**Kick-off: nano FPV camera quadcopter**

Our customer, a consumer brand, wants a palm-sized quadcopter with a live nose camera for people learning to fly indoors. We build it complete under the brand's name, 100,000 a year. The choice of processes and suppliers is open.

**Flying**
- 6 minutes of hovering on a charge.
- Lift of at least 1.5 times its own weight, even near the end of a charge.
- Mass no more than 20 g.
- No larger than 70 x 70 mm over the turning propellers, and 30 mm high on the table.

**Picture and control**
- 640 x 480 live video to a phone over Wi-Fi, at 20 frames/s or better.
- Control from the brand's existing 2.4 GHz handset, to 25 m in the open.
- The pilot must be able to tell front from rear across a dim room.

**Charging**
- It must take the brand's existing USB lead. The lead has a single-cell lithium charger in its USB plug and a two-pin JST SH plug, 1 mm pitch, at the aircraft end.

**Use and abuse**
- Indoors, 10 to 35 °C.
- It will fall 1 m onto hard floors and fly nose first into walls.
- It will be left streaming on a table with its rotors stopped, and must not overheat.
- A propeller jammed against furniture must not damage the electronics.
- A switch that the user can reach must cut off the motors and all electronics except the charging circuit.

**Ownership and looks**
- Owners replace broken propellers by hand, without tools. They must be able to see which propeller goes where.
- The brand wants a gloss upper body with no screws visible from above.

The handset, phone app and charging lead are separate projects.

The designer's answer:

## What 20 g and 6 minutes ask for

I budget 17 g and check lift at 17.5 g. At 17.5 g the craft weighs 0.17 N. The lift target is 1.5 x 17.5 = 26.3 g on a nearly flat cell. The downwash costs an estimated 8% on the arms and 2% on the guard's spokes, so each rotor must give 26.3 / (4 x 0.9) = 7.3 g.

The other load cases are:
- a 1 m fall, 0.0175 x 9.81 x 1 = 0.17 J
- a knock on the lens
- four jammed rotors
- video running with no airflow

## How large the propellers can be

| Choice | Taken | Alternative | Why it loses |
|---|---|---|---|
| Propellers | 30 mm on a 32 mm square, 62 mm over the blades | 34 mm on 36 mm, 70 mm over the blades | No room in the box for a guard. Torque for a given lift grows with diameter, so at its 0.3 mN·m peak the same motor lifts 9 x 30/34 = 7.9 g, not 9 g |
| | | 24 mm | Hover power rises from 3.2 to 3.2 x 30/24 = 4 W. The total of 5.9 W for 0.1 h takes 0.59 Wh, more than the cell's 0.555 |
| Motors | Brushed coreless, direct drive | Brushless | Three phases need six switches a motor, 24 in all; brushed motors need four |
| Frame | The circuit board, between two shells | Moulded frame with a small central board | Eight motor leads and the wires of four lamps to run along the arms |
| | | Bare board | Cell and camera lie open to knocks, and there is no gloss body |
| Cell | Under the board | On top of it | 13.3 + 1.15 + 8.5 + 0.95 = 23.9 mm, above the blades at 23.5, and the cell's corners lie inside their sweep |

Neighbouring propeller discs clear each other by 2 mm.

## A guard round the blades

Bare blades would reach 9 mm beyond the bumpers. A wall would hit them first, and a learner's face or fingers could meet them too, at up to 48,000 rpm. So a square guard, moulded with the lower shell, runs round all four propellers, 2 mm clear of them. It is 0.95 mm thick and 1.6 mm high, and measures 2 x (16 + 17 + 0.95) = 67.9 mm across, inside the 70 mm box.

Two spokes at each corner carry it from the ends of the bumper and pass at least 1.5 mm under the blades. They meet the guard close to where its straight sides begin, so that, seen from above, a flat wall pushes in line with them; they climb at about 36°, so it bends them too. Guard and spokes weigh 0.5 g, and lift and hover are worked out with them.

## Torque at each rotor

The motor is 6 x 12 mm with a 0.8 mm shaft, 0.5 mN·m/A and 2 ohm.

- **Full throttle:** 0.6 A gives 0.3 mN·m. The speed is (3.7 - 0.6 x 2) / 0.0005 = 5,000 rad/s, about 48,000 rpm. I estimate 9 g of lift there, and 7.6 g at 3.3 V.
- **Hover:** about 35,000 rpm and 0.16 mN·m, against 0.2 rated. Full throttle is the motor's 0.3 peak, so it is for bursts.
- **Bearings:** two bronze bushes carry the shaft. A collar on the rotor takes the 0.09 N of lift against the lower bush.

Each motor stands on a crossbar 0.95 mm thick at the bottom of its cup. Three crush ribs at 5.9 mm grip the 6 mm can. If it slips, the canopy's collar stops it after 0.2 mm.

## Stacking everything in 26 mm

From the table up:
- belly at 1.9 mm
- cell from 2.85 to 11.35 mm
- flight board from 12.5 to 13.3 mm
- video board from 15.8 to 16.6 mm
- guard from 22.8 to 24.4 mm
- blades at 23.5 mm
- propeller tops at 25.8 mm

The 1.15 mm over the cell leaves room for 10% swelling, 0.85 mm. The flight board therefore carries no parts on its underside over the cell's thick body; the charging socket hangs over its low sealed end. Video gets a second board above.

The lens axis lies at the board's mid-height, where the shells meet at the nose, so each shell forms half of it. Crush ribs hold the barrel, and shoulders behind it take a knock on the lens by the holder's rim. The guard crosses about 26° above the lens axis (9.9 mm up, 20.4 mm ahead), below the front blades at 31°, and its spokes stand 36° to either side. A lens that sees less than 26° upward sees less than 33° sideways in a 4:3 picture, which keeps them all out of it. The camera's order has yet to fix that angle.

## Closing the shells without screws on top

Four screws, 1.2 x 7 mm, enter from below, pass through the board and run 3.5 mm into canopy bosses. The craft has to be turned over to drive them, so something must hold it together first. A lip on each canopy corner snaps 0.3 mm under a bar of the lower shell's bumper. There is 0.35 mm of room above the lip, so that the bar can spring back.

## Pieces and how they are made

| Piece | Material | Process | What it asks of the shape |
|---|---|---|---|
| Lower shell | ABS | Injection moulding | Walls about 0.95 mm, drafted; windows under the latch bars, so that the tool shuts off there without slides; guard and spokes clear of all else in plan, so that they draw straight too |
| Canopy | Gloss ABS | Injection moulding | The same walls; parts at the board's face and steps to the nose |
| Propellers, two of each hand | PA6 | Injection moulding | 0.6 mm spine over most of the blade, so that it fills |
| Flight and video boards | FR4, 0.8 mm | Etched, routed, reflowed | Inside corners to suit the router |
| Aerial | Brass C260, tinned | Wire bending | 1 mm bends in 0.5 mm wire |
| Cell cushion | Foam | Die cutting | Flat, rounded corners |
| Insulator | PET | Die cutting | Flat, rounded corners |

At 100,000 a year, moulds for both shells and both propellers are justified. Motors, cell, camera, headers, sockets, switch and screws are bought.

## Current, jams and the switch

The cell is a 3.7 V, 150 mAh lithium polymer pouch. It gives 25 x 0.15 = 3.75 A continuously and 7.5 A in bursts. Full throttle takes 4 x 0.6 + 0.3 = 2.7 A. Four jammed motors take 4 x 3.7 / 2 = 7.4 A at the nominal voltage, before the cell sags. The boards' 0.3 A brings that to 7.7 A, just over the burst rating; a full cell at 4.2 V makes it 4 x 4.2 / 2 + 0.3 = 8.7 A. The cell's protection trips only at 9 A, so firmware must stop a jammed motor.

The slide switch is rated at only 0.3 A, so it turns on a MOSFET that feeds motors, lamps and both boards. The charging socket lies across the cell behind a 0.75 A resettable fuse.

## Video heat and two radios

The video board gives off 0.9 W. Two five-pin headers locate it, feed it and carry the heat down. Ten brass pins, 0.4 mm square and 2.5 mm long, give 0.0025 / (120 x 10 x 0.16e-6) = 13 K/W, or 12 K. One header would double that. The flight board's arms lie in the downwash, and a vent at the rear of the canopy lets air out.

At 25 frames/s and 20 kB a frame, the stream is 4 Mbit/s. The handset link has its own aerial, a 20 mm bow of wire along the left wall. A quarter wave is 31 mm, so a matching network makes up the rest.

Green lamps in front and red behind hang under the board's tips and shine out through notches in the lower shell.

## Leads and order of assembly

Each motor's two leads climb a channel in its cup, pass a keyhole in the board and are soldered from above. The cell's leads also come up through the board.

1. Populate the flight board and stick the cell under it, with film between cell and socket.
2. Lower both into the lower shell.
3. Press in the motors and solder them.
4. Solder the video board onto its headers.
5. Lay in the camera and plug in its flex.
6. Snap on the canopy.
7. Press on the propellers, turn the craft over and drive the screws.

Propellers pull off by hand. One pip marks clockwise and two mark anticlockwise, on a blade and under its motor. For other repairs, the propellers and screws come off first, then the canopy.

## Check against the brief

| Target | Result | Verdict |
|---|---|---|
| 6 min hover | 5.1 W x 0.1 h = 0.51 Wh of 0.555, or 92% | Not shown even with a new cell: hover power is an estimate, and a 9 C drain and a 10 °C room lower the capacity. To be timed at 10 °C, with a larger cell if it falls short; missed once it has lost over 8% |
| Lift 1.5 x weight | 4 x 7.6 x 0.9 / 17.5 = 1.56 at 3.3 V | To be tested; blade lift is an estimate, and so is 3.3 V under full throttle |
| 20 g | 17 to 17.5 g estimated, with the guard | Met on estimate; to be weighed |
| 70 x 70 x 30 mm | 67.9 x 67.9 x 25.8 mm, with the guard | Met |
| 640 x 480, 20 frames/s | 25 frames/s planned | To be tested |
| 25 m control | Short aerial with matching network | To be tested, once the brand has given us the handset's protocol |
| Front and rear visible | Green and red lamps | To be tested for brightness |
| Existing charging lead | JST SH two-pin socket | Plug fits; polarity and charging current to be tested with the lead |
| 1 m fall, wall impact | 0.17 J in a fall; the guard can give 2 mm before it meets a blade, which takes 0.17 / 0.002 = 85 N on average | Bending of guard and spokes to be worked out at that force; then to be tested, also upside down, on hubs 1.4 mm above the guard |
| Streaming on a table | About 75 °C estimated at the video board, so 75 - 12 = 63 °C at the flight board over the cell | Open: pouch cells usually stop at 60 °C. Cell temperature to be worked out and tested in a 35 °C room; firmware must slow the video if it's too high |
| Jammed propeller | 2.1 A for one; 8.7 A for four on a full cell, before it sags, against 7.5 A burst | Not shown for four until the sag is measured: firmware must stop them, or the trip be set below 7.5 A; to be tested with firmware |
| Switch cuts everything | Only cell and charging circuit stay live; the lever stands 0.4 mm out of the flank | Cut-off met; reach with a fingertip under the guard to be tested |
| Propellers by hand, marked | Press fit; pips 0.6 to 0.7 mm across and 0.15 to 0.3 mm high | To be tested: grip after refitting, and whether owners can read such small pips |
| Gloss top, no screws | Screws from below | Met |

Weak spots still open:
- The cell is soldered and stuck in, so owners cannot change it. We must ask the brand where it will sell: from February 2027 the EU wants portable batteries that owners can replace, which takes a plug and a hatch.
- A fully swollen cell leaves only 0.3 mm for the squeezed foam. Its pressure on the pouch has to be worked out, and the belly deepened if it's too high.
- The guard is open above and below, so a face or finger can still meet the blades there. A warning on the box and the leaflet isn't enough: the guard needs bars over and under the blades, unless tests show their blow to be harmless.
- A broken guard means a new lower shell, with the motors unsoldered. A clip-on guard would avoid that, if the brand wants it.

## An ageing cell

A question for the brand: must the 6 minutes still hold when the cell has aged? If so, the craft misses them and needs a larger cell. For a cell that has fallen to 80% this means at least 0.51 / (0.8 x 3.7) = 0.17 Ah, before its own extra weight. The belly, mass and lift have to be worked out again with it.

The model that follows doesn't have the larger cell.

design.py (build123d, millimetres) builds the pieces and their assembly, and ends with product, the parts list, where each made piece names the folder of its shop programs. Its other words: bodies: what moves as one, the first standing still; joins: how the copies of a body hold; joints: a tree, each at 0 in the pose drawn; holds_by: the pair that keeps a setting, or hand, or load; flexible: thin and springy; stops: copies that meet at the end of a range; cables: drawn only; order: each copy with the way it comes from, and how far; show: about six seconds of the product at work; yearly: how many are made in a year; spec: the ratings, loads, sizes and flows of such a product; drives: what moves each axis; tools: tool points with their payload; balances: it walks, flies, swims or balances. Part 1 of 2:

FILE: design.py
"""Nano FPV camera quadcopter: canopy, flight board and lower shell in a sandwich, four coreless motors, a nose camera."""
import functools
import math

from build123d import *


# The radio handset and the USB charging lead are units of their own, and are left out.
# Layout: the lens looks along -y; in a pod's own frame +x points outward along its arm
MOTOR_XY = 16
ARM = MOTOR_XY * math.sqrt(2)
SEAM = 12.9  # middle of the flight board, and axis of the lens
BOARD_T = 0.8
BOARD_UNDER, BOARD_TOP = SEAM - BOARD_T / 2, SEAM + BOARD_T / 2
WALL = 0.95
DRAFT = 1
WAIST = 10.3  # centre to the deepest point of each flank
FLANK_R = 14
STAR_R = 21.5  # the arms end inside the pods
BLEND_R, BLEND_SINK = 1.5, 0.02  # between pod and arm, on both shells and the board; its edges end just under their faces

# Canopy
CROWN = [(0, 20.8), (7, 20.15), (12, 18.8), (15, 18.1), (18, 17.75), (STAR_R, 17.65)]  # radius, height
FACET_AT, FACET_R, FACET_Z = 28.2, 18, 17  # the 45 degree crescent over each flank: its axis, and its radius at that height
CREASE_R, EAVE_R = 0.3, 0.8  # the crescent's upper and lower edge
POD_R = 4.45
SHOULDER_R, SHOULDER_Z = 4.1, 17.55
COLLAR_R, COLLAR_Z, COLLAR_HOLE_D = 3.6, 19.9, 4.6
LIP_R, LIP_CURVE_R, LIP_H = 5, 3.4, 0.6  # a crescent that snaps 0.3 under the bumper's bar
LATCH_ROOM = 0.35  # over the lip: the bar dips as it is spread, and must still clear the lip to spring back
LAMP_AT, LAMP_HOLE_D = (-5.2, 6.9), 1
REAR_VENT_W, REAR_VENT_H = 11, 2.1
TOOTH_W, TOOTH_H, TOOTH_PITCH = 1.5, 0.6, 2.7
SWITCH_NOTCH_W, SWITCH_NOTCH_H = 4.6, 1.6

# Nose
NOSE_R, NOSE_Y, NOSE_EDGE_R = 3.5, -13.1, 1
PAD_W, PAD_Y, PAD_BACK_Y = 7.5, -11.4, -9
PAD_UP, PAD_DOWN, PAD_CORNER_R = 3.7, 3.6, 0.3
TONGUE_W = 10.2  # beside the nose the two shells meet, in a notch of the board

# Lower shell
UNDER_Z, UNDER_R = 8.7, 2.4  # underside of the arms, and its round edge
BELLY_W, BELLY_L, BELLY_Z = 20, 19.6, 1.9
BELLY_CORNER_R, BELLY_EDGE_R = 1.3, 0.6
VENT, VENT_PITCH, VENT_R = 3.4, 6, 0.9
SLOT_W, SLOT_L, SLOT_X, SLOT_Y = 1.6, 2.8, 7.5, 7
BULGE_Z, CUP_Z = 9.1, 5.8
CUP_R, BULGE_R, RIB_R = 3.93, 4.25, 4.05
FOOT_R, FOOT_IN, FOOT_W, FOOT_TOE_R = 3.6, 2.6, 2.5, 0.6
FOOT_TAPER = 1.5
BAR_Z, BAR_R = 4.85, 0.4  # the crossbar under the motor, and its blend into the prongs
DUCT_REACH, DUCT_W = 5.1, 4  # channel for the motor's leads, with a full wall
BUMPER_IN, BUMPER_TOP, BUMPER_ROOT_Z = 4.7, 15.5, 10.4
BUMPER_OUT = BUMPER_IN + WALL
BUMPER_ANGLE, WINDOW_ANGLE, WINDOW_Z = 55, 43, BOARD_TOP + LIP_H + LATCH_ROOM
RAMP_W, RAMP_H = 0.4, 0.7  # the bar's lead-in, on which the lip spreads it
LED_NOTCH_W, LED_NOTCH_H, LED_NOTCH_SLOPE = 4.8, 1.5, 15  # its floor falls outward, to let the light out
SOCKET_PLAY = 0.05  # cheeks and sill of the notch take the plug's side pull
GUARD_R, GUARD_Z, GUARD_H = 17, 22.8, 1.6  # 2 mm clear of the blades; its corners are centred on the motors
SPOKE_ANGLE, SPOKE_Z, SPOKE_W, SPOKE_H = 49, 12.6, 1, 2.1  # at the posts beside the bumper's window

# Screws, 1.2 mm thread-forming
SCREW_XY, SCREW_D, SCREW_L, SCREW_HEAD_D, SCREW_HEAD_H = 10.8, 1.2, 7, 2.3, 1
SCREW_SEAT_Z, SCREW_CLEAR_D, SCREW_WELL_D = 9.8, 1.5, 2.6
PILOT_D, PILOT_DEPTH, BOSS_FOOT_D = 0.95, 4, 5.4

# Coreless motor 6 x 12
MOTOR_D, MOTOR_L = 6, 12
MOTOR_Z = CUP_Z + MOTOR_L
MOTOR_SEAT_D, MOTOR_HOLE_D, MOTOR_END_PLAY = 6.1, 6.3, 0.2  # seat in both shells, hole in the board, room under the collar
MOTOR_GRIP_D, CRUSH_RIB_R = 5.9, 0.5  # three crush ribs in each cup
SHAFT_D, SHAFT_OUT = 0.8, 5
CAN_WALL, CAP_FLANGE, CAP_H = 0.3, 0.6, 1.8
MOTOR_NOSE_D, MOTOR_NOSE_H = 2.2, 0.5
TUBE_D, TUBE_L, BUSH_D, BUSH_L = 1.8, 8.5, 1.4, 1.2
MAGNET_D, MAGNET_L, AIR_GAP = 4.4, 7.5, 0.1
COMMUTATOR_D, THRUST_Z = 1.4, -11
THRUST_COLLAR_D, ROTOR_END_PLAY = 1.3, 0.1  # lift draws the rotor up until this collar bears on the lower bush
BRUSH_T, BRUSH_PRESS = 0.1, 0.02  # each brush is drawn into the commutator that it presses on

# Propeller
PROP_D, PROP_Z = 30, 19.9
HUB_D, HUB_CAP_D, HUB_H, BLADE_Z = 3.2, 3.4, 5.9, 3.6
DIMPLE_D, DIMPLE_H, SKIRT_H = 1, 0.15, 1.2
HUB_BORE_D, HUB_GRIP_D = 0.86, 0.7  # three flats in the bore crush onto the 0.8 shaft and spare the hub
BLADE = [(1, 2.1, 28, 0.75), (2.5, 2.6, 26, 0.66), (4.5, 3.7, 23, 0.6), (6.5, 4.4, 20, 0.6), (8.5, 4.6, 17, 0.6), (10.5, 4.4, 15, 0.6),
         (12.5, 3.7, 13, 0.6), (13.8, 2.9, 12, 0.48), (14.6, 1.9, 11, 0.36), (PROP_D / 2, 0.8, 11, 0.26)]  # radius, chord, angle, thickness
EDGE_T, THICKEST_AT = 0.22, 0.33  # trailing edge, and the part of the chord that lies ahead of the thickest place
GUSSET_W, GUSSET_H, GUSSET_REACH = 0.7, 1.1, 3.2  # under each blade's root
PIP_D, PIP_H, PIP_PITCH, PIP_AT = 0.7, 0.15, 1.1, 3
ROTORS = [("rear left", 1, 55), ("rear right", -1, 143), ("front right", 1, 38), ("front left", -1, 81)]  # anticlockwise round the craft: name, hand, angle as it stands

# Flight board
TIP_R, TIP_ANGLE, LED_R = 4.65, 38, 3.82  # each tip carries a lamp on its underside
NOSE_GAP, ROUTER_R = 0.15, 0.5  # round the nose's pad and tongues
KEYHOLE_W, KEYHOLE_REACH = 1.6, 4  # a motor goes through the board only with its leads in this notch, over the cup's channel
MOTOR_PAD_IN, MOTOR_PAD_PITCH = 5.3, 3.5
CELL_PADS = [(-8.5, 5.3), (-8.5, -5.3)]  # plus and minus, either side of the switch
THIN_HOLE_D, PIN_HOLE_D, THICK_HOLE_D = 0.5, 0.7, 1

# Control aerial: a bow of wire along the left wall, soldered at both ends
AERIAL_D, AERIAL_R, AERIAL_ANGLE, AERIAL_H, AERIAL_BEND_R = 0.5, 15.9, 19, 4.1, 1

# Video board, on two pin headers that locate it, feed it and lead its heat into the flight board
PINS, PIN_PITCH, PIN_W, PIN_PROUD, HEADER_W, HEADER_H = 5, 1.27, 0.4, 0.3, 2.1, 2.5
HEADERS = [Location((1, 7.9), 0), Location((-4.5, -4.1), 90)]
VIDEO_Z = BOARD_TOP + HEADER_H
VIDEO_XS, VIDEO_YS, VIDEO_R = (-7.6, 5.8), (-7.6, 8.9), 1.5

# Camera
LENS_Y, BARREL_D, PUPIL_D, GLASS_T = -13.6, 4.4, 1.4, 0.6
HOLDER_W, HOLDER_Y, HOLDER_L, HOLDER_R = 4.8, -10.9, 0.8, 0.5
FLEX_W, NECK_W, FLEX_T, FLEX_IN, FLEX_R = 5.4, 3, 0.1, 1.8, 1
STIFFENER_T, STIFFENER_H = 0.2, 4.3  # steel, behind the sensor
CAMERA_BACK_Y = HOLDER_Y + HOLDER_L + FLEX_T + STIFFENER_T
CAMERA_PLAY, LEAD_IN = 0.05, 0.3  # round the holder
BARREL_PLAY, CAMERA_CRUSH, CAMERA_RIB_R, CAMERA_RIB_ANGLE = 0.1, 0.04, 0.4, 35  # two ribs in each half of the nose squeeze the barrel when the shells close
FFC_W, FFC_L, FFC_H, FFC_Y = 6.9, 3.2, 1, -6.3  # Hirose FH26, 17 ways at 0.3 mm pitch

# Cell, switch and socket
CELL_L, CELL_W, CELL_T = 17.9, 17.5, 8.5  # 1.15 is left under the bare middle of the board, for 0.85 of swelling
CELL_Z = BELLY_Z + WALL
TERRACE_L, TERRACE_T, PROTECTION_T = 3.2, 2.5, 2.5  # the cell's sealed end lies under the socket
CELL_SHOULDER_X = TERRACE_L - CELL_L / 2
CUSHION_W, CUSHION_L, CUSHION_T, CUSHION_X = 13, 17, 1.5, 2  # squeezed by a quarter
FILM_L, FILM_W, FILM_T = 15, 4, 0.2
SWITCH_L, SWITCH_W, SWITCH_H, SWITCH_X = 6.7, 2.7, 1.4, -9.2
LEVER_W, LEVER_H, LEVER_OUT, SWITCH_TRAVEL = 1.3, 1.1, 1.5, 1.5
SOCKET_W, SOCKET_L, SOCKET_H, SOCKET_X, SOCKET_PITCH = 4, 4.25, 2.9, -10.4, 1  # JST SH, two pins, side entry

THIN_WIRE_D, CELL_WIRE_D, DIE_R = 0.4, 1, 0.5

UP = (Align.CENTER, Align.CENTER, Align.MIN)
DOWN = (Align.CENTER, Align.CENTER, Align.MAX)
SLOPE = math.tan(math.radians(DRAFT))


def pods():
    return PolarLocations(ARM, 4, 45)


def screw_places():
    return GridLocations(2 * SCREW_XY, 2 * SCREW_XY, 2, 2)


def turned(points, rounds=()):
    """A solid of revolution about z through (radius, height) points; rounds: (index of a point, radius)."""
    with BuildPart() as solid:
        with BuildSketch(Plane.XZ) as section:
            with BuildLine():
                Polyline(*points, close=True)
            make_face()
            for index, radius in rounds:
                fillet(section.vertices().sort_by_distance((*points[index], 0))[0], radius)
        revolve(axis=Axis.Z)
    return solid.part


def tapered(width, length, z0, z1, at=(0, 0), radius=0, taper=DRAFT):
    """A block that has this size at z0 and narrows toward z1."""
    with BuildPart() as block:
        with BuildSketch(Plane.XY.offset(z0)):
            with Locations(at):
                RectangleRounded(width, length, radius) if radius else Rectangle(width, length)
        extrude(amount=abs(z1 - z0), dir=(0, 0, math.copysign(1, z1 - z0)), taper=taper)
    return block.part


def sector(points, half_angle, corner_r):
    """A ring section (radius, height) swept to both sides of +x, with its two upper corners rounded."""
    with BuildPart() as arc:
        with BuildSketch(Plane.XZ.rotated((0, 0, -half_angle))):
            with BuildLine():
                Polyline(*points, close=True)
            make_face()
        revolve(axis=Axis.Z, revolution_arc=2 * half_angle)
        fillet(arc.edges().filter_by(GeomType.LINE).group_by(Axis.Z)[-1], corner_r)
    return arc.part


def pod_blends(rows):
    """The blends on both sides of a pod, lofted through rows of (height, pod's radius, flank's axis from the centre, flank's radius, blend's radius)."""
    with BuildPart() as blends:
        for z, pod_r, flank_at, flank_r, radius in rows:
            axis = Vector(flank_at, 0).rotate(Axis.Z, 45) - Vector(ARM, 0)
            to_pod, to_axis = pod_r - BLEND_SINK + radius, flank_r + BLEND_SINK - radius
            angle = math.degrees(math.acos((to_pod ** 2 + axis.length ** 2 - to_axis ** 2) / (2 * to_pod * axis.length)))
            centre = axis.normalized().rotate(Axis.Z, angle) * to_pod
            inward, outward = -centre.normalized(), (centre - axis).normalized()
            with BuildSketch(Plane.XY.offset(z)):
                with BuildLine():
                    arc = ThreePointArc(*[centre + way.normalized() * radius for way in (inward, inward + outward, outward)])
                    Polyline(arc @ 1, arc @ 1 + outward / 2, arc @ 0 + inward / 2, arc @ 0)
                make_face()
        loft()
        mirror(about=Plane.XZ)
    return blends.part


@functools.cache
def dome(inset=0.0):
    """The four-armed body of the canopy, or the room that lies inset inside it."""
    base = BOARD_TOP - (1 if inset else 0)
    lean = 2 * SLOPE
    with BuildPart() as body:
        with BuildSketch(Plane.XZ):
            with BuildLine():
                crown = Spline([(r, z - inset) for r, z in CROWN], tangents=[(1, 0), (1, 0)])
                Polyline(crown @ 1, (STAR_R, base), (0, base), crown @ 0)
            make_face()
        revolve(axis=Axis.Z, revolution_arc=360)
        with PolarLocations(WAIST + FLANK_R, 4):
            with Locations((0, 0, BOARD_TOP - 2)):
                Cone(FLANK_R + inset - 2 * lean, FLANK_R + inset + 8 * lean, 10, align=UP, mode=Mode.SUBTRACT)
        facet = FACET_R + inset * math.sqrt(2)
        with PolarLocations(FACET_AT, 4):
            with Locations((0, 0, FACET_Z - 5)):
                Cone(facet - 5, facet + 5, 10, align=UP, mode=Mode.SUBTRACT)
    return body.part


@functools.cache
def hull(inset=0.0):
    """The four-armed body of the lower shell with its belly, or the room that lies inset inside it."""
    top, under, edge = BOARD_UNDER + (1 if inset else 0), UNDER_Z + inset, UNDER_R - inset
    flank = FLANK_R + inset
    scoop = turned([(0, top + 1), (flank - (top + 1 - BOARD_UNDER) * SLOPE, top + 1), (flank + (BOARD_UNDER - under) * SLOPE, under),
                    (flank + UNDER_R + 0.3, under), (flank + UNDER_R + 0.3, under - 1), (0, under - 1)], [(2, edge)])
    with BuildPart() as body:
        with Locations((0, 0, under)):
            Cylinder(STAR_R, top - under, align=UP)
        with PolarLocations(WAIST + FLANK_R, 4):
            add(scoop, mode=Mode.SUBTRACT)
        add(belly(inset))
    return body.part


@functools.cache
def belly(inset=0.0):
    top = UNDER_Z + UNDER_R + 0.4
    grow = 2 * (top - BELLY_Z) * SLOPE - 2 * inset
    with BuildPart() as box:
        add(tapered(BELLY_W + grow, BELLY_L + grow, top, BELLY_Z + inset, radius=BELLY_CORNER_R + grow / 2))
        fillet(box.edges().group_by(Axis.Z)[0], BELLY_EDGE_R / 2 if inset else BELLY_EDGE_R)
    return box.part


def nose_half(way):
    """Half of the camera's nose with its square pad and the tongue beside it: way 1 on the canopy, -1 on the lower shell."""
    with BuildPart() as nose:
        with BuildSketch(Plane.XY.offset(SEAM)) as section:
            with Locations((0, NOSE_Y)):
                Rectangle(NOSE_R, PAD_Y - NOSE_Y + 0.5, align=(Align.MIN, Align.MIN))
            fillet(section.vertices().sort_by_distance((NOSE_R, NOSE_Y, 0))[0], NOSE_EDGE_R)
        revolve(axis=Axis((0, 0, SEAM), (0, -way, 0)), revolution_arc=180)
        with BuildPart():
            add(tapered(PAD_W, PAD_BACK_Y - PAD_Y, SEAM, SEAM + (PAD_UP if way > 0 else -PAD_DOWN), (0, (PAD_Y + PAD_BACK_Y) / 2), PAD_CORNER_R))
            if way > 0:
                fillet(edges().group_by(Axis.Z)[-1], PAD_CORNER_R / 2)
        with BuildSketch(Plane.XY.offset(SEAM)):
            with Locations((0, -WAIST - FLANK_R)):
                Circle(FLANK_R + WALL)
                Circle(FLANK_R, mode=Mode.SUBTRACT)
            with Locations((0, -WAIST)):
                Rectangle(TONGUE_W, 6, mode=Mode.INTERSECT)
        extrude(amount=way * BOARD_T / 2)
    return nose.part


@functools.cache
def camera_seat(way):
    """Half of the bore with its crush ribs, and of the holder's pocket, whose two shoulders take a knock on the lens by the holder's rim."""
    side, length, middle = HOLDER_W + 2 * CAMERA_PLAY, CAMERA_BACK_Y - HOLDER_Y + 2 * CAMERA_PLAY, (0, (HOLDER_Y + CAMERA_BACK_Y) / 2)
    with BuildPart() as seat:
        with BuildSketch(Plane.XZ.offset(-HOLDER_Y)):
            with Locations((0, SEAM)):
                Circle(BARREL_D / 2 + BARREL_PLAY)
        extrude(amount=HOLDER_Y - LENS_Y)
        with BuildSketch(Plane.XZ.offset(-HOLDER_Y)):
            with Locations((0, SEAM)):
                with PolarLocations(BARREL_D / 2 - CAMERA_CRUSH + CAMERA_RIB_R, 2, way * 90 - CAMERA_RIB_ANGLE, 2 * CAMERA_RIB_ANGLE, endpoint=True):
                    Circle(CAMERA_RIB_R)
        extrude(amount=HOLDER_Y - NOSE_Y - 0.5, mode=Mode.SUBTRACT)
        with BuildPart():
            add(tapered(side + 0.05, length + 0.05, SEAM, SEAM + way * side / 2, middle, taper=DRAFT / 2))
            fillet(edges().filter_by(Axis.Y).group_by(Axis.Z)[-1 if way > 0 else 0], HOLDER_R - 0.1)
        add(tapered(side + LEAD_IN + 0.05, length + LEAD_IN + 0.05, SEAM, SEAM + way * 2 * LEAD_IN, middle, taper=20))
        with BuildSketch(Plane.YZ):  # between the shoulders; in the canopy it rises with the flex
            front, back, roof = middle[1], PAD_BACK_Y + 0.3, SEAM + way * (side / 2 - 0.1)
            Polygon((front, SEAM), (back, SEAM), (back, roof + (back - front) * (way > 0)), (front, roof), align=None)
        extrude(amount=NECK_W / 2 + 0.2, both=True)
    return seat.part


@functools.cache
def canopy_pod():
    with BuildPart() as pod:
        with BuildSketch(Plane.XZ) as section:
            with BuildLine():
                RadiusArc((POD_R, BOARD_TOP), (SHOULDER_R, SHOULDER_Z), -40)
                Polyline((SHOULDER_R, SHOULDER_Z), (COLLAR_R, SHOULDER_Z), (COLLAR_R - 0.05, COLLAR_Z), (0, COLLAR_Z), (0, BOARD_TOP), (POD_R, BOARD_TOP))
            make_face()
            fillet([section.vertices().sort_by_distance(p)[0] for p in ((SHOULDER_R, SHOULDER_Z, 0), (COLLAR_R, COLLAR_Z, 0))], 0.25)
        revolve(axis=Axis.Z)
        with Locations((LIP_R - LIP_CURVE_R, 0, BOARD_TOP)):
            Cone(LIP_CURVE_R + LIP_H * SLOPE, LIP_CURVE_R, LIP_H, align=UP)
    return pod.part


def canopy_blends():
    """Up the flank, and dying out where the crescent begins."""
    return pod_blends([(BOARD_TOP + h, POD_R - drop, WAIST + FLANK_R, FLANK_R + 2 * h * SLOPE, radius) for h, drop, radius in ((0, 0, BLEND_R), (1, 0.045, BLEND_R - 0.2), (1.9, 0.1, 0.6))])


def canopy_bore(grow=0.0):
    """A funnel that leads the motor into its seat, the lip that holds it down, and the hole for the shaft."""
    seat, mouth, hole, lip = MOTOR_SEAT_D / 2 + grow, POD_R - WALL + grow, COLLAR_HOLE_D / 2, MOTOR_Z + MOTOR_END_PLAY + grow
    return turned([(0, BOARD_TOP - 1), (mouth + 0.1, BOARD_TOP - 1), (seat + 0.02, SHOULDER_Z - 0.8), (seat, lip), (hole + grow + 0.04, lip), (hole + grow, COLLAR_Z), (0, COLLAR_Z)])


@functools.cache
def canopy_openings():
    """The notch for the switch's lever and the toothed vent at the rear."""
    with BuildPart() as openings:
        add(tapered(3, SWITCH_NOTCH_W, BOARD_TOP, BOARD_TOP + SWITCH_NOTCH_H, (-WAIST, 0), taper=3))
        add(tapered(REAR_VENT_W, 4, BOARD_TOP, BOARD_TOP + REAR_VENT_H, (0, WAIST), taper=3))
        with Locations((0, WAIST, BOARD_TOP + REAR_VENT_H - TOOTH_H)):
            with GridLocations(TOOTH_PITCH, 1, 4, 1):
                Box(TOOTH_W, 5, 1, align=UP, mode=Mode.SUBTRACT)
    return openings.part


def make_canopy():
    with BuildPart() as canopy:
        add(dome())
        crown = canopy.faces().filter_by(GeomType.REVOLUTION).edges()
        fillet([e for e in canopy.edges() if e not in crown and e.length > 8 and (e @ 0.5).Z > BOARD_TOP + 1], EAVE_R)
        creases = [e for e in canopy.faces().filter_by(GeomType.REVOLUTION).edges() if e.length > 8]
        fillet(creases, CREASE_R)
        with pods():
            add(canopy_pod())
            add(canopy_blends())
        add(dome(WALL), mode=Mode.SUBTRACT)
        with pods():
            add(canopy_bore(), mode=Mode.SUBTRACT)
        add(nose_half(1))
        add(camera_seat(1), mode=Mode.SUBTRACT)
        with BuildPart(mode=Mode.ADD):  # screw bosses
            with screw_places():
                add(turned([(0, BOARD_TOP), (PILOT_D / 2 + WALL, BOARD_TOP), (PILOT_D / 2 + WALL + 0.08, COLLAR_Z), (0, COLLAR_Z)]))
            add(dome(WALL / 2), mode=Mode.INTERSECT)
        with screw_places():  # pilot holes with a lead-in
            add(turned([(0, BOARD_TOP), (SCREW_D / 2 + 0.1, BOARD_TOP), (PILOT_D / 2, BOARD_TOP + 0.25), (PILOT_D / 2, BOARD_TOP + PILOT_DEPTH), (0, BOARD_TOP + PILOT_DEPTH)]), mode=Mode.SUBTRACT)
        add(canopy_openings(), mode=Mode.SUBTRACT)
        with Locations((*LAMP_AT, FACET_Z)):
            Cylinder(LAMP_HOLE_D / 2, 4, align=UP, mode=Mode.SUBTRACT)
    return canopy.part


@functools.cache
def bumper():
    """The loop round a tip of the board, which latches the canopy's lip."""
    inner, outer = POD_R - 0.5, BUMPER_OUT + 0.5
    with BuildPart() as loop:
        add(turned([(inner, BUMPER_ROOT_Z - 0.3), (BUMPER_OUT, BOARD_UNDER), (BUMPER_OUT - 0.03, BUMPER_TOP), (BUMPER_IN + RAMP_W, BUMPER_TOP),
                    (BUMPER_IN, BUMPER_TOP - RAMP_H), (BUMPER_IN - 0.03, BOARD_UNDER - 0.1), (inner, BOARD_UNDER - 0.1)]))
        add(sector([(inner - 0.3, BULGE_Z), (outer, BULGE_Z), (outer, BUMPER_TOP), (inner - 0.3, BUMPER_TOP)], BUMPER_ANGLE, 0.8), mode=Mode.INTERSECT)
        add(bumper_window(), mode=Mode.SUBTRACT)
    return loop.part


def bumper_window():
    return sector([(POD_R - 1, BULGE_Z), (BUMPER_OUT + 1.5, BULGE_Z), (BUMPER_OUT + 1.5, WINDOW_Z), (POD_R - 1, WINDOW_Z)], WINDOW_ANGLE, 0.4)


@functools.cache
def spokes():
    """Two to a pod, from the bumper's posts up to the guard; they pass under the blades."""
    root, tip = BUMPER_IN + WALL / 2, GUARD_R + WALL / 2
    with BuildPart() as spoke:
        add(tapered(2 * GUARD_R + 4, SPOKE_W, SPOKE_Z - 1, GUARD_Z + GUARD_H, taper=DRAFT / 2))
        with BuildSketch(Plane.XZ):
            Polygon((root, SPOKE_Z), (tip, GUARD_Z - 0.8), (tip, GUARD_Z + 1.2), (GUARD_R - 0.4, GUARD_Z), (root, SPOKE_Z + SPOKE_H), align=None)
        extrude(amount=SPOKE_W, both=True, mode=Mode.INTERSECT)
    with BuildPart() as pair:
        with PolarLocations(0, 2, -SPOKE_ANGLE, 2 * SPOKE_ANGLE, endpoint=True):
            add(spoke.part)
    return pair.part


def guard():
    """A square rail round all four propellers."""
    inner, top, grow = 2 * (MOTOR_XY + GUARD_R), GUARD_Z + GUARD_H, 2 * GUARD_H * SLOPE
    with BuildPart() as rail:
        add(tapered(inner + 2 * WALL, inner + 2 * WALL, GUARD_Z, top, radius=GUARD_R + WALL))
        add(tapered(inner + grow, inner + grow, top, GUARD_Z, radius=GUARD_R + grow / 2), mode=Mode.SUBTRACT)
    return rail.part


@functools.cache
def feet():
    """Two prongs that stand across the arm and run up the cup as ribs, and between them the crossbar that the motor stands on."""
    rise = BULGE_Z + 0.5
    with BuildPart() as prongs:
        with BuildSketch(Plane.XZ) as side:
            spread = rise * math.tan(math.radians(FOOT_TAPER))
            Polygon((-FOOT_W / 2, 0), (FOOT_W / 2, 0), (FOOT_W / 2 + spread, rise), (-FOOT_W / 2 - spread, rise), align=None)
            fillet(side.vertices().group_by(Axis.Y)[0], FOOT_TOE_R)
        extrude(amount=POD_R, both=True)
        add(turned([(FOOT_IN, 0), (FOOT_R, 0), (RIB_R, CUP_Z - 0.3), (RIB_R + 0.1, rise), (0, rise), (0, BAR_Z), (FOOT_IN - BAR_Z * SLOPE, BAR_Z)],
                   [(0, 0.3), (1, 0.4), (6, BAR_R)]), mode=Mode.INTERSECT)
    return prongs.part


@functools.cache
def lower_pod():
    with BuildPart() as pod:
        with BuildSketch(Plane.XZ):
            with BuildLine():
                flank = Line((POD_R, BOARD_UNDER), (POD_R - 0.04, BUMPER_ROOT_Z))
                TangentArc(flank @ 1, (BULGE_R, BULGE_Z), tangent=flank % 1)
                Polyline((BULGE_R, BULGE_Z), (CUP_R + 0.05, BULGE_Z), (CUP_R, CUP_Z), (0, CUP_Z), (0, BOARD_UNDER), (POD_R, BOARD_UNDER))
            make_face()
        revolve(axis=Axis.Z)
        add(feet())
        add(tapered(DUCT_REACH, DUCT_W, BULGE_Z + 0.4, CUP_Z, (-DUCT_REACH / 2, 0), 1.35))
        add(bumper())
        add(spokes())
    return pod.part


def lower_blends():
    """Down the flank, and dying out along the arm's round edge."""
    rows = []
    for depth, drop, radius in ((0, 0, BLEND_R), (1, 0.02, BLEND_R), (1.7, 0.03, BLEND_R), (2.3, 0.05, 1.2), (2.9, 0.11, 0.5)):
        into_round = max(0, depth - (BOARD_UNDER - UNDER_Z - UNDER_R))
        flank = FLANK_R + depth * SLOPE + UNDER_R - math.sqrt(UNDER_R ** 2 - into_round ** 2)
        rows.append((BOARD_UNDER - depth, POD_R - drop, WAIST + FLANK_R, flank, radius))
    return pod_blends(rows)


@functools.cache
def cup_bore(grow=0.0):
    """The motor's seat with its crush ribs and a funnel above it, and the channel for its leads."""
    seat, reach = MOTOR_SEAT_D / 2 + grow, DUCT_REACH - WALL + grow
    with BuildPart() as bore:
        add(turned([(0, CUP_Z), (seat - 0.03, CUP_Z), (seat, BULGE_Z + 0.6), (POD_R - WALL - 0.1 + grow, BULGE_Z + 1.8), (POD_R - WALL + grow, BOARD_UNDER + 0.2), (0, BOARD_UNDER + 0.2)]))
        add(tapered(reach, DUCT_W - 2 * WALL + 2 * grow, BULGE_Z + 2, CUP_Z, (-reach / 2, 0), 0.5, 0.6))
        if not grow:
            with PolarLocations(MOTOR_GRIP_D / 2 + CRUSH_RIB_R, 3):
                add(turned([(0, CUP_Z), (CRUSH_RIB_R, CUP_Z), (CRUSH_RIB_R, BULGE_Z - 0.3), (CRUSH_RIB_R / 2, BULGE_Z + 0.4), (0, BULGE_Z + 0.4)]), mode=Mode.SUBTRACT)
    return bore.part


def led_notch():
    with BuildPart() as notch:
        with BuildSketch(Plane.YZ.offset(POD_R + 0.05)):
            with Locations((0, BOARD_UNDER - LED_NOTCH_H)):
                RectangleRounded(LED_NOTCH_W, 2 * LED_NOTCH_H, 0.7, align=(Align.CENTER, Align.MIN))
        extrude(amount=POD_R / 2 + 0.3, dir=Vector(-1, 0, 0).rotate(Axis.Y, LED_NOTCH_SLOPE))
    return notch.part


@functools.cache
def socket_notch():
    width, at = SOCKET_W + 2 * SOCKET_PLAY + 0.05, (-WAIST + 0.5, 0)
    with BuildPart() as notch:
        add(tapered(3, width, BOARD_UNDER, BOARD_UNDER - SOCKET_H - SOCKET_PLAY, at, taper=DRAFT / 2))
        add(tapered(3, width + LEAD_IN, BOARD_UNDER, BOARD_UNDER - 2 * LEAD_IN, at, taper=20))
    return notch.part


@functools.cache
def belly_vents():
    with BuildPart() as vents:
        with BuildSketch(Plane.XY.offset(BELLY_Z)):
            with GridLocations(VENT_PITCH, VENT_PITCH, 2, 2):
                RectangleRounded(VENT, VENT, VENT_R)
            with GridLocations(2 * SLOT_X, VENT_PITCH, 2, 2):
                RectangleRounded(SLOT_W, SLOT_L, 0.5)
            with GridLocations(VENT_PITCH, 2 * SLOT_Y, 2, 2):
                RectangleRounded(SLOT_L, SLOT_W, 0.5)
        extrude(amount=WALL)
    return vents.part


def make_lower_shell():
    seat_top = SCREW_SEAT_Z + WALL
    with BuildPart() as shell:
        add(hull())
        with pods():
            add(lower_pod())
            add(lower_blends())
        add(guard())
        add(hull(WALL), mode=Mode.SUBTRACT)
        with BuildPart(mode=Mode.ADD):  # screw bosses
            with screw_places():
                add(turned([(0, UNDER_Z), (BOSS_FOOT_D / 2, UNDER_Z), (BOSS_FOOT_D / 2 - 0.05, seat_top), (SCREW_CLEAR_D / 2 + WALL + 0.03, seat_top), (SCREW_CLEAR_D / 2 + WALL, BOARD_UNDER), (0, BOARD_UNDER)]))
            add(hull(WALL / 2), mode=Mode.INTERSECT)
        with pods():
            add(cup_bore(), mode=Mode.SUBTRACT)
            add(led_notch(), mode=Mode.SUBTRACT)
        add(nose_half(-1))
        add(camera_seat(-1), mode=Mode.SUBTRACT)
        add(socket_notch(), mode=Mode.SUBTRACT)
        add(belly_vents(), mode=Mode.SUBTRACT)
        for pod, (_, hand, _) in zip(pods().locations, ROTORS):
            with Locations(pod * Pos(0, 0, BAR_Z)):
                with GridLocations(1, PIP_PITCH, 1, pips(hand)):
                    Cone(PIP_D / 2 - 0.1, PIP_D / 2, PIP_H, align=DOWN)
        with screw_places():  # wells for the heads
            add(turned([(0, UNDER_Z - 0.5), (SCREW_WELL_D / 2 + 0.04, UNDER_Z - 0.5), (SCREW_WELL_D / 2, SCREW_SEAT_Z), (SCREW_CLEAR_D / 2, SCREW_SEAT_Z), (SCREW_CLEAR_D / 2, BOARD_UNDER), (0, BOARD_UNDER)]), mode=Mode.SUBTRACT)
    return shell.part


def blade_plane(radius, angle, hand):
    """The plane of a blade's section: x along the chord toward the leading edge, y toward the upper side."""
    a = math.radians(angle)
    return Plane((radius, 0, BLADE_Z), x_dir=(0, hand * math.cos(a), math.sin(a)), z_dir=(hand, 0, 0))


def pips(hand):
    return 2 if hand > 0 else 1


def propeller(hand):
    """hand 1 turns anticlockwise seen from above, -1 clockwise."""
    with BuildPart() as blade:
        for radius, chord, angle, thickness in BLADE:
            with BuildSketch(blade_plane(radius, angle, hand)):
                with BuildLine():  # a flat-bottomed aerofoil
                    r, nose, tail = EDGE_T / 2, chord / 2, (EDGE_T - chord) / 2
                    x, top = nose - THICKEST_AT * chord, thickness - r
                    Bezier((tail, -r), (tail - 4 * r / 3, -r), (tail - 4 * r / 3, r), (tail, r))
                    Bezier((tail, r), ((tail + x) / 2, top), (x, top))
                    Bezier((x, top), ((x + nose) / 2, top), (nose, top / 2), (nose, 0))
                    Bezier((nose, 0), (nose, -r), (nose - EDGE_T, -r))
                    Line((nose - EDGE_T, -r), (tail, -r))
                make_face()
        loft()
        with BuildSketch(Plane.XZ.offset(-GUSSET_W / 2)):
            with Locations((0, BLADE_Z)):
                Polygon((HUB_D / 2 - 0.3, 0.2), (HUB_D / 2 - 0.3, -GUSSET_H), (GUSSET_REACH + 0.4, 0.2), align=None)
        extrude(amount=GUSSET_W)
    with BuildPart() as cap:  # the dome, with a pointed skirt between the blades
        with BuildSketch(Plane.XZ):
            with BuildLine():
                shoulder, dimple = (HUB_CAP_D / 2, BLADE_Z + 0.6), DIMPLE_D / 2
                Polyline((dimple, HUB_H), (dimple - 0.05, HUB_H - DIMPLE_H), (0, HUB_H - DIMPLE_H), (0, BLADE_Z - SKIRT_H), (HUB_CAP_D / 2, BLADE_Z - SKIRT_H), shoulder)
                TangentArc(shoulder, (dimple, HUB_H), tangent=(0, 1))
            make_face()
        revolve(axis=Axis.Z)
        with BuildSketch(Plane.XZ) as skirt:
            Polygon((0, BLADE_Z - SKIRT_H), (2, BLADE_Z + 0.3), (2, HUB_H + 1), (-2, HUB_H + 1), (-2, BLADE_Z + 0.3), align=None)
            fillet(skirt.vertices().sort_by(Axis.Y)[0], 0.6)
        extrude(amount=HUB_CAP_D, both=True, mode=Mode.INTERSECT)
    with BuildPart() as prop:
        Cone(HUB_D / 2 - 0.06, HUB_D / 2, BLADE_Z + 0.5, align=UP)
        add(cap.part)
        with PolarLocations(0, 2):
            add(blade.part)
        for k in range(pips(hand)):
            radius = PIP_AT + k * PIP_PITCH
            _, _, angle, thickness = min(BLADE, key=lambda row: abs(row[0] - radius))
            with Locations(blade_plane(radius, angle, hand).location * Rot(-90, 0, 0)):
                Cone(PIP_D / 2 + 0.15, PIP_D / 2 - 0.15, thickness + PIP_H, align=UP)
        depth = MOTOR_Z + SHAFT_OUT - PROP_Z  # the shaft's end stops the hub clear of the motor
        with BuildSketch():
            Circle(HUB_BORE_D / 2)
            RegularPolygon(HUB_GRIP_D / 2, 3, major_radius=False, mode=Mode.INTERSECT)
        extrude(amount=depth, mode=Mode.SUBTRACT)
        Cone(HUB_BORE_D / 2 + 0.2, HUB_GRIP_D / 2 - 0.05, 0.4, align=UP, mode=Mode.SUBTRACT)
    return prop.part


def make_propeller_ccw():
    return propeller(1)


def make_propeller_cw():
    return propeller(-1)


def motor_pads():
    """Where the two leads of each motor are soldered: (plus, minus) for the pods in turn, anticlockwise from the rear left."""
    return [[tuple((pod * Pos(-MOTOR_PAD_IN, side * MOTOR_PAD_PITCH / 2)).position)[:2] for side in (1, -1)] for pod in pods().locations]


def flight_board_outline():
    with BuildSketch() as outline:
        Circle(STAR_R)
        with PolarLocations(WAIST + FLANK_R, 4):
            Circle(FLANK_R, mode=Mode.SUBTRACT)
        with pods():
            Circle(POD_R)
        fillet([v for v in outline.vertices() if abs(v.X) > 5 and abs(v.Y) > 5 and math.hypot(v.X, v.Y) < STAR_R], BLEND_R)
        with BuildSketch(mode=Mode.PRIVATE) as tip:
            with BuildLine():
                nose = CenterArc((0, 0), TIP_R, -TIP_ANGLE, 2 * TIP_ANGLE)
                root = Vector(POD_R - 0.3, 0).rotate(Axis.Z, TIP_ANGLE + 16)
                Polyline(nose @ 1, root, (root.X, -root.Y), nose @ 0)
            make_face()
        with pods():
            add(tip.sketch)
        with Locations((0, PAD_BACK_Y + NOSE_GAP)):
            RectangleRounded(TONGUE_W + 2 * NOSE_GAP + 0.2, 6, ROUTER_R, align=(Align.CENTER, Align.MAX), mode=Mode.SUBTRACT)
        with BuildSketch(mode=Mode.PRIVATE) as keyhole:
            Circle(MOTOR_HOLE_D / 2)
            RectangleRounded(KEYHOLE_REACH, KEYHOLE_W, ROUTER_R, align=(Align.MAX, Align.CENTER))
        with pods():
            add(keyhole.sketch, mode=Mode.SUBTRACT)
    return outline.sketch


def header_pins(header):
    return [tuple((header * pin).position)[:2] for pin in GridLocations(PIN_PITCH, 1, PINS, 1).local_locations]


def aerial_feet():
    """The fed end, then the idle one."""
    foot = Vector(-AERIAL_R, AERIAL_BEND_R).rotate(Axis.Z, -AERIAL_ANGLE) + Vector(WAIST + FLANK_R, 0)
    return [(foot.X, -foot.Y), (foot.X, foot.Y)]


def make_flight_board():
    with BuildPart() as board:
        extrude(flight_board_outline(), amount=BOARD_T)
        with screw_places():
            Hole(SCREW_CLEAR_D / 2)
        with Locations(*[p for pair in motor_pads() for p in pair]):
            Hole(THIN_HOLE_D / 2)
        with Locations(*[p for header in HEADERS for p in header_pins(header)], *aerial_feet()):
            Hole(PIN_HOLE_D / 2)
        with Locations(*CELL_PADS):
            Hole(THICK_HOLE_D / 2)
    return board.part


def video_board_outline():
    (left, right), (front, back) = VIDEO_XS, VIDEO_YS
    with BuildSketch() as outline:
        with Locations((left, front)):
            RectangleRounded(right - left, back - front, VIDEO_R, align=(Align.MIN, Align.MIN))
    return outline.sketch


def make_video_board():
    with BuildPart() as board:
        extrude(video_board_outline(), amount=BOARD_T)
        with Locations(*[p for header in HEADERS for p in header_pins(header)]):
            Hole(PIN_HOLE_D / 2)
    return board.part


def make_pin_header():
    """Its short tails end inside the flight board, so that nothing stands out over the cell."""
    with BuildPart() as header:
        with Locations((0, 0, 0.05 - BOARD_T)):
            with GridLocations(PIN_PITCH, 1, PINS, 1):
                Box(PIN_W, PIN_W, HEADER_H + 2 * BOARD_T + PIN_PROUD, align=UP)
        chamfer(header.edges().filter_by(Plane.XY), 0.1)
        Box(PINS * PIN_PITCH, HEADER_W, HEADER_H, align=UP)
    return header.part


def make_aerial():
    """Stands on z = 0; its 20 mm are short of a quarter wave, and the pi network at its foot makes up the rest."""
    centre, feet = Vector(WAIST + FLANK_R, 0, AERIAL_H), aerial_feet()
    with BuildPart() as aerial:
        with BuildLine() as path:
            bow = ThreePointArc(*[centre + Vector(-AERIAL_R, 0).rotate(Axis.Z, k * AERIAL_ANGLE) for k in (1, 0, -1)])
            for end, foot in enumerate(feet):
                leg = Line((*foot, 0), (*foot, AERIAL_H - AERIAL_BEND_R))
                TangentArc(leg @ 1, bow @ end, tangent=(0, 0, 1))
        with BuildSketch():
            with Locations(feet[0]):
                Circle(AERIAL_D / 2)
        sweep(path=path.wire())
    return aerial.part


def pad(width, length, thickness):
    with BuildPart() as blank:
        with BuildSketch():
            RectangleRounded(width, length, DIE_R)
        extrude(amount=thickness)
    return blank.part


def make_cell_cushion():  # sticks the cell under the board and insulates it; drawn at its free thickness
    return pad(CUSHION_W, CUSHION_L, CUSHION_T)


def make_insulator():  # keeps the socket off the cell's foil
    return pad(FILM_W, FILM_L, FILM_T)


def tube(outer, inner, z0, z1):
    with BuildPart() as sleeve:
        with BuildSketch(Plane.XY.offset(z0)):
            Circle(outer / 2)
            Circle(inner / 2, mode=Mode.SUBTRACT)
        extrude(amount=z1 - z0)
    return sleeve.part


def make_motor_can():
    """Drawn steel can with the bearing tube in its front; the front face lies on z = 0."""
    r, end = MOTOR_D / 2, CAP_FLANGE - MOTOR_L
    return turned([(BUSH_D / 2, MOTOR_NOSE_H), (MOTOR_NOSE_D / 2, MOTOR_NOSE_H), (MOTOR_NOSE_D / 2, 0), (r, 0), (r, end), (r - CAN_WALL, end), (r - CAN_WALL, -CAN_WALL),
                   (TUBE_D / 2, -CAN_WALL), (TUBE_D / 2, -TUBE_L), (BUSH_D / 2, -TUBE_L)], [(3, 0.4)])


def make_motor_magnet():
    return tube(MAGNET_D, TUBE_D, -TUBE_L, MAGNET_L - TUBE_L)


def make_motor_bush():
    return tube(BUSH_D, SHAFT_D + 0.04, 0, BUSH_L)


def make_motor_end_cap():
    with BuildPart() as cap:
        bore, top = MOTOR_D / 2 - CAN_WALL, CAP_H - MOTOR_L
        add(turned([(0, -MOTOR_L), (MOTOR_D / 2, -MOTOR_L), (MOTOR_D / 2, CAP_FLANGE - MOTOR_L), (bore, CAP_FLANGE - MOTOR_L), (bore, top), (bore - 0.5, top), (bore - 0.5, THRUST_Z), (0, THRUST_Z)]))
        with Locations((-MOTOR_D / 2, 0, -MOTOR_L)):  # the leads leave through this notch
            Box(2, 1.6, CAP_FLANGE, align=UP, mode=Mode.SUBTRACT)
        with Locations((0, 0, THRUST_Z + 0.4)):  # the two brushes
            with GridLocations(1, COMMUTATOR_D + BRUSH_T - 2 * BRUSH_PRESS, 1, 2):
                Box(2 * bore - 1, BRUSH_T, 0.3)
    return cap.part


def make_motor_shaft():
    with BuildPart() as shaft:
        with Locations((0, 0, THRUST_Z)):
            Cylinder(SHAFT_D / 2, SHAFT_OUT - THRUST_Z, align=UP)
        chamfer(shaft.edges().filter_by(GeomType.CIRCLE), 0.1)
    return shaft.part


def make_motor_winding():
    """Self-supporting cup coil on its commutator, whose hub ends in the thrust collar."""
    inner, outer, floor, top = MAGNET_D / 2 + AIR_GAP, MOTOR_D / 2 - CAN_WALL - AIR_GAP, CAP_H - MOTOR_L + 0.3, MAGNET_L - TUBE_L
    disc, collar = floor + 0.8, -TUBE_L - ROTOR_END_PLAY
    return turned([(SHAFT_D / 2, THRUST_Z + 0.15), (COMMUTATOR_D / 2, THRUST_Z + 0.15), (COMMUTATOR_D / 2, floor), (outer, floor), (outer, top), (inner, top), (inner, disc),
                   (THRUST_COLLAR_D / 2, disc), (THRUST_COLLAR_D / 2, collar), (SHAFT_D / 2, collar)])


def make_camera():
    """Lens barrel and sensor holder; the lens axis is y."""
    with BuildPart() as camera:
        with BuildSketch(Plane.XZ.offset(-HOLDER_Y)):
            Circle(BARREL_D / 2)
        extrude(amount=HOLDER_Y - LENS_Y)
        fillet(camera.edges().group_by(Axis.Y)[0], 0.25)
        with BuildSketch(Plane.XZ.offset(-HOLDER_Y)):
            RectangleRounded(HOLDER_W, HOLDER_W, HOLDER_R)
        extrude(amount=-HOLDER_L)
        with Locations(Plane.XZ.offset(-LENS_Y)):
            CounterSinkHole(PUPIL_D / 2, PUPIL_D / 2 + 0.2, 0.2 + GLASS_T, 90)
    return camera.part


def make_camera_lens():
    with BuildPart() as lens:
        with BuildSketch(Plane.XZ.offset(-LENS_Y - 0.2 - GLASS_T)):
            Circle(PUPIL_D / 2)
        extrude(amount=GLASS_T)
        fillet(lens.edges().group_by(Axis.Y)[0], 0.3)
    return lens.part


def camera_back(y, thickness):
    """A plate behind the holder, which ends where the flex starts to bend."""
    with BuildPart() as plate:
        with BuildSketch(Plane.XZ.offset(-y)):
            with Locations((0, -HOLDER_W / 2)):
                RectangleRounded(HOLDER_W, STIFFENER_H, HOLDER_R, align=(Align.CENTER, Align.MIN))
        extrude(amount=-thickness)
    return plate.part


def make_camera_stiffener():
    return camera_back(CAMERA_BACK_Y - STIFFENER_T, STIFFENER_T)


def make_camera_flex():
    """Carries the sensor; its neck climbs at 45 degrees between the shoulders, and widens into the socket on the video board."""
    y, level = HOLDER_Y + HOLDER_L + FLEX_T / 2, VIDEO_Z + BOARD_T + FFC_H / 2 - SEAM
    knee = STIFFENER_H - HOLDER_W / 2 + FLEX_R * math.tan(math.pi / 8)
    with BuildPart() as flex:
        with BuildLine(Plane.YZ) as path:
            FilletPolyline((y, 0), (y, knee), (y + level - knee, level), (FFC_Y - 0.5, level), radius=FLEX_R)
        with BuildSketch():
            with Locations((0, y)):
                Rectangle(NECK_W, FLEX_T)
        sweep(path=path.wire())
        add(camera_back(HOLDER_Y + HOLDER_L, FLEX_T))
        with Locations((0, FFC_Y + FLEX_IN, level)):
            Box(FLEX_W, FLEX_IN + 1, 2 * FLEX_T, align=(Align.CENTER, Align.MAX, Align.CENTER))
    return flex.part


def make_camera_socket():
    """Flat flex socket, 17 ways at 0.3 mm pitch; its mouth is at y = 0."""
    with BuildPart() as socket:
        Box(FFC_W, FFC_L, FFC_H, align=(Align.CENTER, Align.MIN, Align.MIN))
        with Locations((0, 0, FFC_H / 2)):
            Box(FLEX_W + 0.1, FLEX_IN, 2 * FLEX_T, align=(Align.CENTER, Align.MIN, Align.CENTER), mode=Mode.SUBTRACT)
    return socket.part


def make_cell():
    with BuildPart() as cell:
        Box(CELL_L, CELL_W, CELL_T, align=UP)
        fillet(cell.edges(), 0.8)
        with Locations((CELL_SHOULDER_X, 0, CELL_T)):  # the sealed end, where the tabs leave
            Box(TERRACE_L, CELL_W, CELL_T - TERRACE_T, align=(Align.MAX, Align.CENTER, Align.MAX), mode=Mode.SUBTRACT)
    return cell.part


def make_cell_protection():
    with BuildPart() as board:
        with Locations((CELL_SHOULDER_X, 0, TERRACE_T)):
            Box(TERRACE_L, CELL_W - 2, PROTECTION_T, align=(Align.MAX, Align.CENTER, Align.MIN))
        fillet(board.edges().filter_by(Axis.Y).group_by(Axis.X)[0], 0.5)
    return board.part


def make_switch_body():
    """Side-operated slide switch; its front is at x = 0."""
    with BuildPart() as body:
        Box(SWITCH_W, SWITCH_L, SWITCH_H, align=(Align.MIN, Align.CENTER, Align.MIN))
        with Locations((0, 0, SWITCH_H / 2)):
            Box(0.6, LEVER_W + SWITCH_TRAVEL, LEVER_H + 0.06, align=(Align.MIN, Align.CENTER, Align.CENTER), mode=Mode.SUBTRACT)
        with Locations((0.6, 0, SWITCH_H / 2)):
            Box(1.2, LEVER_W + SWITCH_TRAVEL + 1, LEVER_H + 0.06, align=(Align.MIN, Align.CENTER, Align.CENTER), mode=Mode.SUBTRACT)
    return body.part


def make_switch_lever():
    with BuildPart() as lever:
        with Locations((-LEVER_OUT, 0, SWITCH_H / 2)):
            Box(LEVER_OUT + 1, LEVER_W, LEVER_H, align=(Align.MIN, Align.CENTER, Align.CENTER))
        with Locations((1.2, 0, SWITCH_H / 2)):
            Box(1.14, LEVER_W + 1, LEVER_H)
    return lever.part

def make_charge_socket():
    """Keyed two-pin socket, JST SH, that hangs under the board; its mouth is at x = 0."""
    with BuildPart() as socket:
        Box(SOCKET_L, SOCKET_W, SOCKET_H, align=(Align.MIN, Align.CENTER, Align.MAX))
        with Locations((0, 0, -SOCKET_H / 2)):
            Box(SOCKET_L - 1.2, SOCKET_W - 0.9, SOCKET_H - 0.9, align=(Align.MIN, Align.CENTER, Align.CENTER), mode=Mode.SUBTRACT)
        with Locations((0, 0, -SOCKET_H)):
            Box(SOCKET_L - 1.2, 1.6, 0.5, align=(Align.MIN, Align.CENTER, Align.MIN), mode=Mode.SUBTRACT)
        with Locations((0.6, 0, -SOCKET_H / 2)):
            with GridLocations(1, SOCKET_PITCH, 1, 2):
                Box(SOCKET_L - 1.2, 0.3, 0.5, align=(Align.MIN, Align.CENTER, Align.CENTER))
    return socket.part


def make_screw():
    with BuildPart() as screw:
        add(turned([(0, -SCREW_L), (0.1, -SCREW_L), (SCREW_D / 2, 0.96 - SCREW_L), (SCREW_D / 2, 0), (SCREW_HEAD_D / 2, 0), (SCREW_HEAD_D / 2, SCREW_HEAD_H), (0, SCREW_HEAD_H)], [(5, 0.4)]))
        with Locations((0, 0, SCREW_HEAD_H)):  # cross recess
            with PolarLocations(0, 2, 0, 180):
                Box(1.3, 0.3, 0.6, align=DOWN, mode=Mode.SUBTRACT)
    return screw.part


MOTORS = [pod * Pos(0, 0, MOTOR_Z) for pod in pods().locations]
PROPS = [(hand, Location((pod.position.X, pod.position.Y, PROP_Z), (0, 0, angle))) for pod, (_, hand, angle) in zip(pods().locations, ROTORS)]

if __name__ == "__main__":
    can, magnet, bush, end_cap = make_motor_can(), make_motor_magnet(), make_motor_bush(), make_motor_end_cap()
    shaft, winding, ccw, cw = make_motor_shaft(), make_motor_winding(), make_propeller_ccw(), make_propeller_cw()
    header, screw = make_pin_header(), make_screw()
    assembly = Compound(children=[
        Location((0, 0, 0)) * make_lower_shell(),  # Lower shell-1
        Location((0, 0, 0)) * make_canopy(),  # Canopy-1
        Location((0, 0, BOARD_UNDER)) * make_flight_board(),  # Flight board-1
        Location((0, 0, VIDEO_Z)) * make_video_board(),  # Video board-1
        *[Pos(0, 0, BOARD_TOP) * place * header for place in HEADERS],  # Pin header
        Location((0, 0, BOARD_UNDER)) * make_aerial(),  # Aerial-1
        Location((0, 0, CELL_Z)) * make_cell(),  # Cell-1
        Location((0, 0, CELL_Z)) * make_cell_protection(),  # Cell protection-1
        Location((CELL_SHOULDER_X, 0, CELL_Z + TERRACE_T + PROTECTION_T + FILM_W / 2), (0, -90, 0)) * make_insulator(),  # Insulator-1
        Location((CUSHION_X, 0, BOARD_UNDER - CUSHION_T)) * make_cell_cushion(),  # Cell cushion-1
        Location((0, 0, SEAM)) * make_camera(),  # Camera-1
        Location((0, 0, SEAM)) * make_camera_lens(),  # Camera lens-1
        Location((0, 0, SEAM)) * make_camera_flex(),  # Camera flex-1
        Location((0, 0, SEAM)) * make_camera_stiffener(),  # Camera stiffener-1
        Location((0, FFC_Y, VIDEO_Z + BOARD_T)) * make_camera_socket(),  # Camera socket-1
        Location((SWITCH_X, 0, BOARD_TOP)) * make_switch_body(),  # Power switch-1
        Location((SWITCH_X, SWITCH_TRAVEL / 2, BOARD_TOP)) * make_switch_lever(),  # Switch lever-1
        Location((SOCKET_X, 0, BOARD_UNDER)) * make_charge_socket(),  # Charge socket-1
        *[place * can for place in MOTORS],  # Motor can
        *[place * magnet for place in MOTORS],  # Motor magnet
        *[place * Pos(0, 0, z) * bush for place in MOTORS for z in (MOTOR_NOSE_H - BUSH_L, -TUBE_L)],  # Motor bush
        *[place * end_cap for place in MOTORS],  # Motor end cap
        *[place * shaft for place in MOTORS],  # Motor shaft
        *[place * winding for place in MOTORS],  # Motor winding
        *[place * ccw for hand, place in PROPS if hand > 0],  # Propeller CCW
        *[place * cw for hand, place in PROPS if hand < 0],  # Propeller CW
        *[place * Location((0, 0, SCREW_SEAT_Z), (180, 0, 0)) * screw for place in screw_places().locations],  # Screw
    ])


def lead(d, colour, *points):
    return {"d": d, "finish": f"{colour} plastic", "through": [["airframe", [round(v, 2) for v in at], [round(v, 3) for v in way]] for at, way in points]}


def motor_lead(pod, side, colour):
    """From the end cap up the cup's channel and through the board's keyhole, then over into its hole from above."""
    z, bend, up = CUP_Z + CAP_FLANGE - THIN_WIRE_D, 3 * THIN_WIRE_D, (0, 0, 1)
    duct, across = MOTOR_D / 2 + THIN_WIRE_D, side * 0.3
    keyhole, hole = Vector(-duct, across, BOARD_TOP), Vector(-MOTOR_PAD_IN, side * MOTOR_PAD_PITCH / 2, BOARD_TOP)
    over = hole - keyhole
    points = [((bend - duct, across, z), (-1, 0, 0)), ((-duct, across, z + bend), up), (keyhole, up),
              (keyhole + over / 2 + Vector(0, 0, over.length / 2), over.normalized()), (hole, (0, 0, -1)), (hole - Vector(0, 0, BOARD_T), (0, 0, -1))]
    return lead(THIN_WIRE_D, colour, *[((pod * Pos(*at)).position, (pod * Pos(*way)).position - pod.position) for at, way in points])


def cell_lead(hole, colour):
    """From the protection board up into the flight board, beside the socket and clear of the pouch."""
    (x, y), up = hole, (0, 0, 1)
    return lead(CELL_WIRE_D, colour, ((CELL_SHOULDER_X - TERRACE_L / 2, 0.8 * y, CELL_Z + TERRACE_T + PROTECTION_T), up), ((x, y, BOARD_UNDER), up), ((x, y, BOARD_TOP), up))


MOTOR = "brushed coreless DC motor 0612, 3.7 V, 0.6 A, 48000 rpm, 0.8 mm shaft"  # two clockwise (red and blue leads) and two anticlockwise (white and black), under one name
# The cell's wound body, 14.7 x 17.5 x 8.5 = 2.19 cm3, is that of the stock 150 mAh size 651723; pouch makers wind to the buyer's size
CELL = "lithium polymer pouch cell 851818, 3.7 V, 150 mAh, 25 C and 50 C in bursts, with protection board that trips at 9 A, and two leads"
CAMERA = "camera module 640 x 480, 30 frames/s, 3.3 V, fixed focus, on a 17-way flex with a steel stiffener"
SWITCH = "slide switch SPDT, surface mount, 6.7 x 2.7 x 1.4, side lever, 1.5 mm travel, 0.3 A"
PROP_COPIES = ["Propeller CCW-1", "Propeller CW-1", "Propeller CCW-2", "Propeller CW-2"]
MOTOR_COPIES = [[f"Motor {part}-{k}" for part in ("can", "magnet", "end cap", "shaft", "winding")] + [f"Motor bush-{2 * k - 1}", f"Motor bush-{2 * k}"] for k in range(1, 5)]

product = {
    "name": "Nano FPV camera quadcopter",
    "yearly": 100000,
    "pieces": {
        "Lower shell": {"folder": "lower_shell", "material": "ABS", "finish": "#2a2a2c plastic"},
        "Canopy": {"folder": "canopy", "material": "ABS", "finish": "#0b0d14 gloss plastic"},
        "Propeller CCW": {"folder": "propeller_ccw", "material": "PA6", "finish": "#232325 plastic"},
        "Propeller CW": {"folder": "propeller_cw", "material": "PA6", "finish": "#232325 plastic"},
        "Flight board": {"folder": "flight_board", "material": "FR4", "finish": "#6f9a72 plastic"},
        "Video board": {"folder": "video_board", "material": "FR4", "finish": "green plastic"},
        "Aerial": {"folder": "aerial", "material": "brass C260", "finish": "tin"},
        "Cell cushion": {"folder": "cell_cushion", "material": "foam", "finish": "dark grey foam"},
        "Insulator": {"folder": "insulator", "material": "PET", "finish": "#d99a1e plastic"},
        "Motor can": {"bought": MOTOR, "material": "steel, nickel plated", "finish": "nickel", "grams": 0.5},
        "Motor magnet": {"bought": MOTOR, "material": "neodymium magnet", "finish": "steel", "grams": 0.55},
        "Motor bush": {"bought": MOTOR, "material": "sintered bronze", "finish": "bronze", "grams": 0.01},
        "Motor end cap": {"bought": MOTOR, "material": "PA6", "finish": "white plastic", "grams": 0.04},
        "Motor shaft": {"bought": MOTOR, "material": "hardened stainless steel", "finish": "steel", "grams": 0.06},
        "Motor winding": {"bought": MOTOR, "material": "copper", "finish": "copper", "grams": 0.23},
        "Cell": {"bought": CELL, "material": "foil pouch, lithium polymer", "finish": "silver foil", "grams": 4.1},
        "Cell protection": {"bought": CELL, "material": "circuit board under polyimide tape", "finish": "yellow tape", "grams": 0.3},
        "Camera": {"bought": CAMERA, "material": "PC", "finish": "#303032 plastic", "grams": 0.1},
        "Camera lens": {"bought": CAMERA, "material": "glass", "finish": "#1c4f9c plastic", "grams": 0.002},
        "Camera flex": {"bought": CAMERA, "material": "polyimide", "finish": "#b8641c plastic", "grams": 0.03, "flexible": True},
        "Camera stiffener": {"bought": CAMERA, "material": "stainless steel", "finish": "steel", "grams": 0.03},
        "Pin header": {"bought": "board stacking pin header, 1 x 5, 1.27 mm pitch, 2.5 mm spacer, 0.4 mm square brass pins, 1 A", "material": "PA6", "finish": "black plastic", "grams": 0.07},
        "Camera socket": {"bought": "flat flex socket Hirose FH26, 17 ways, 0.3 mm pitch, surface mount", "material": "LCP", "finish": "#d8cfb8 plastic", "grams": 0.04},
        "Power switch": {"bought": SWITCH, "material": "steel, nickel plated", "finish": "nickel", "grams": 0.07},
        "Switch lever": {"bought": SWITCH, "material": "PA6", "finish": "#b9a48c plastic", "grams": 0.01},
        "Charge socket": {"bought": "two-pin socket JST SH, 1 mm pitch, side entry, surface mount, 1 A", "material": "PA6", "finish": "#e6dfcc plastic", "grams": 0.06},
        "Screw": {"bought": f"TAPPING {SCREW_D}x{SCREW_L}"},
    },
    "bodies": {
        "airframe": ["Lower shell-1"],
        **{f"{name} rotor": [f"Motor shaft-{k}", f"Motor winding-{k}", prop] for k, ((name, _, _), prop) in enumerate(zip(ROTORS, PROP_COPIES), 1)},
        "lever": ["Switch lever-1"],
    },
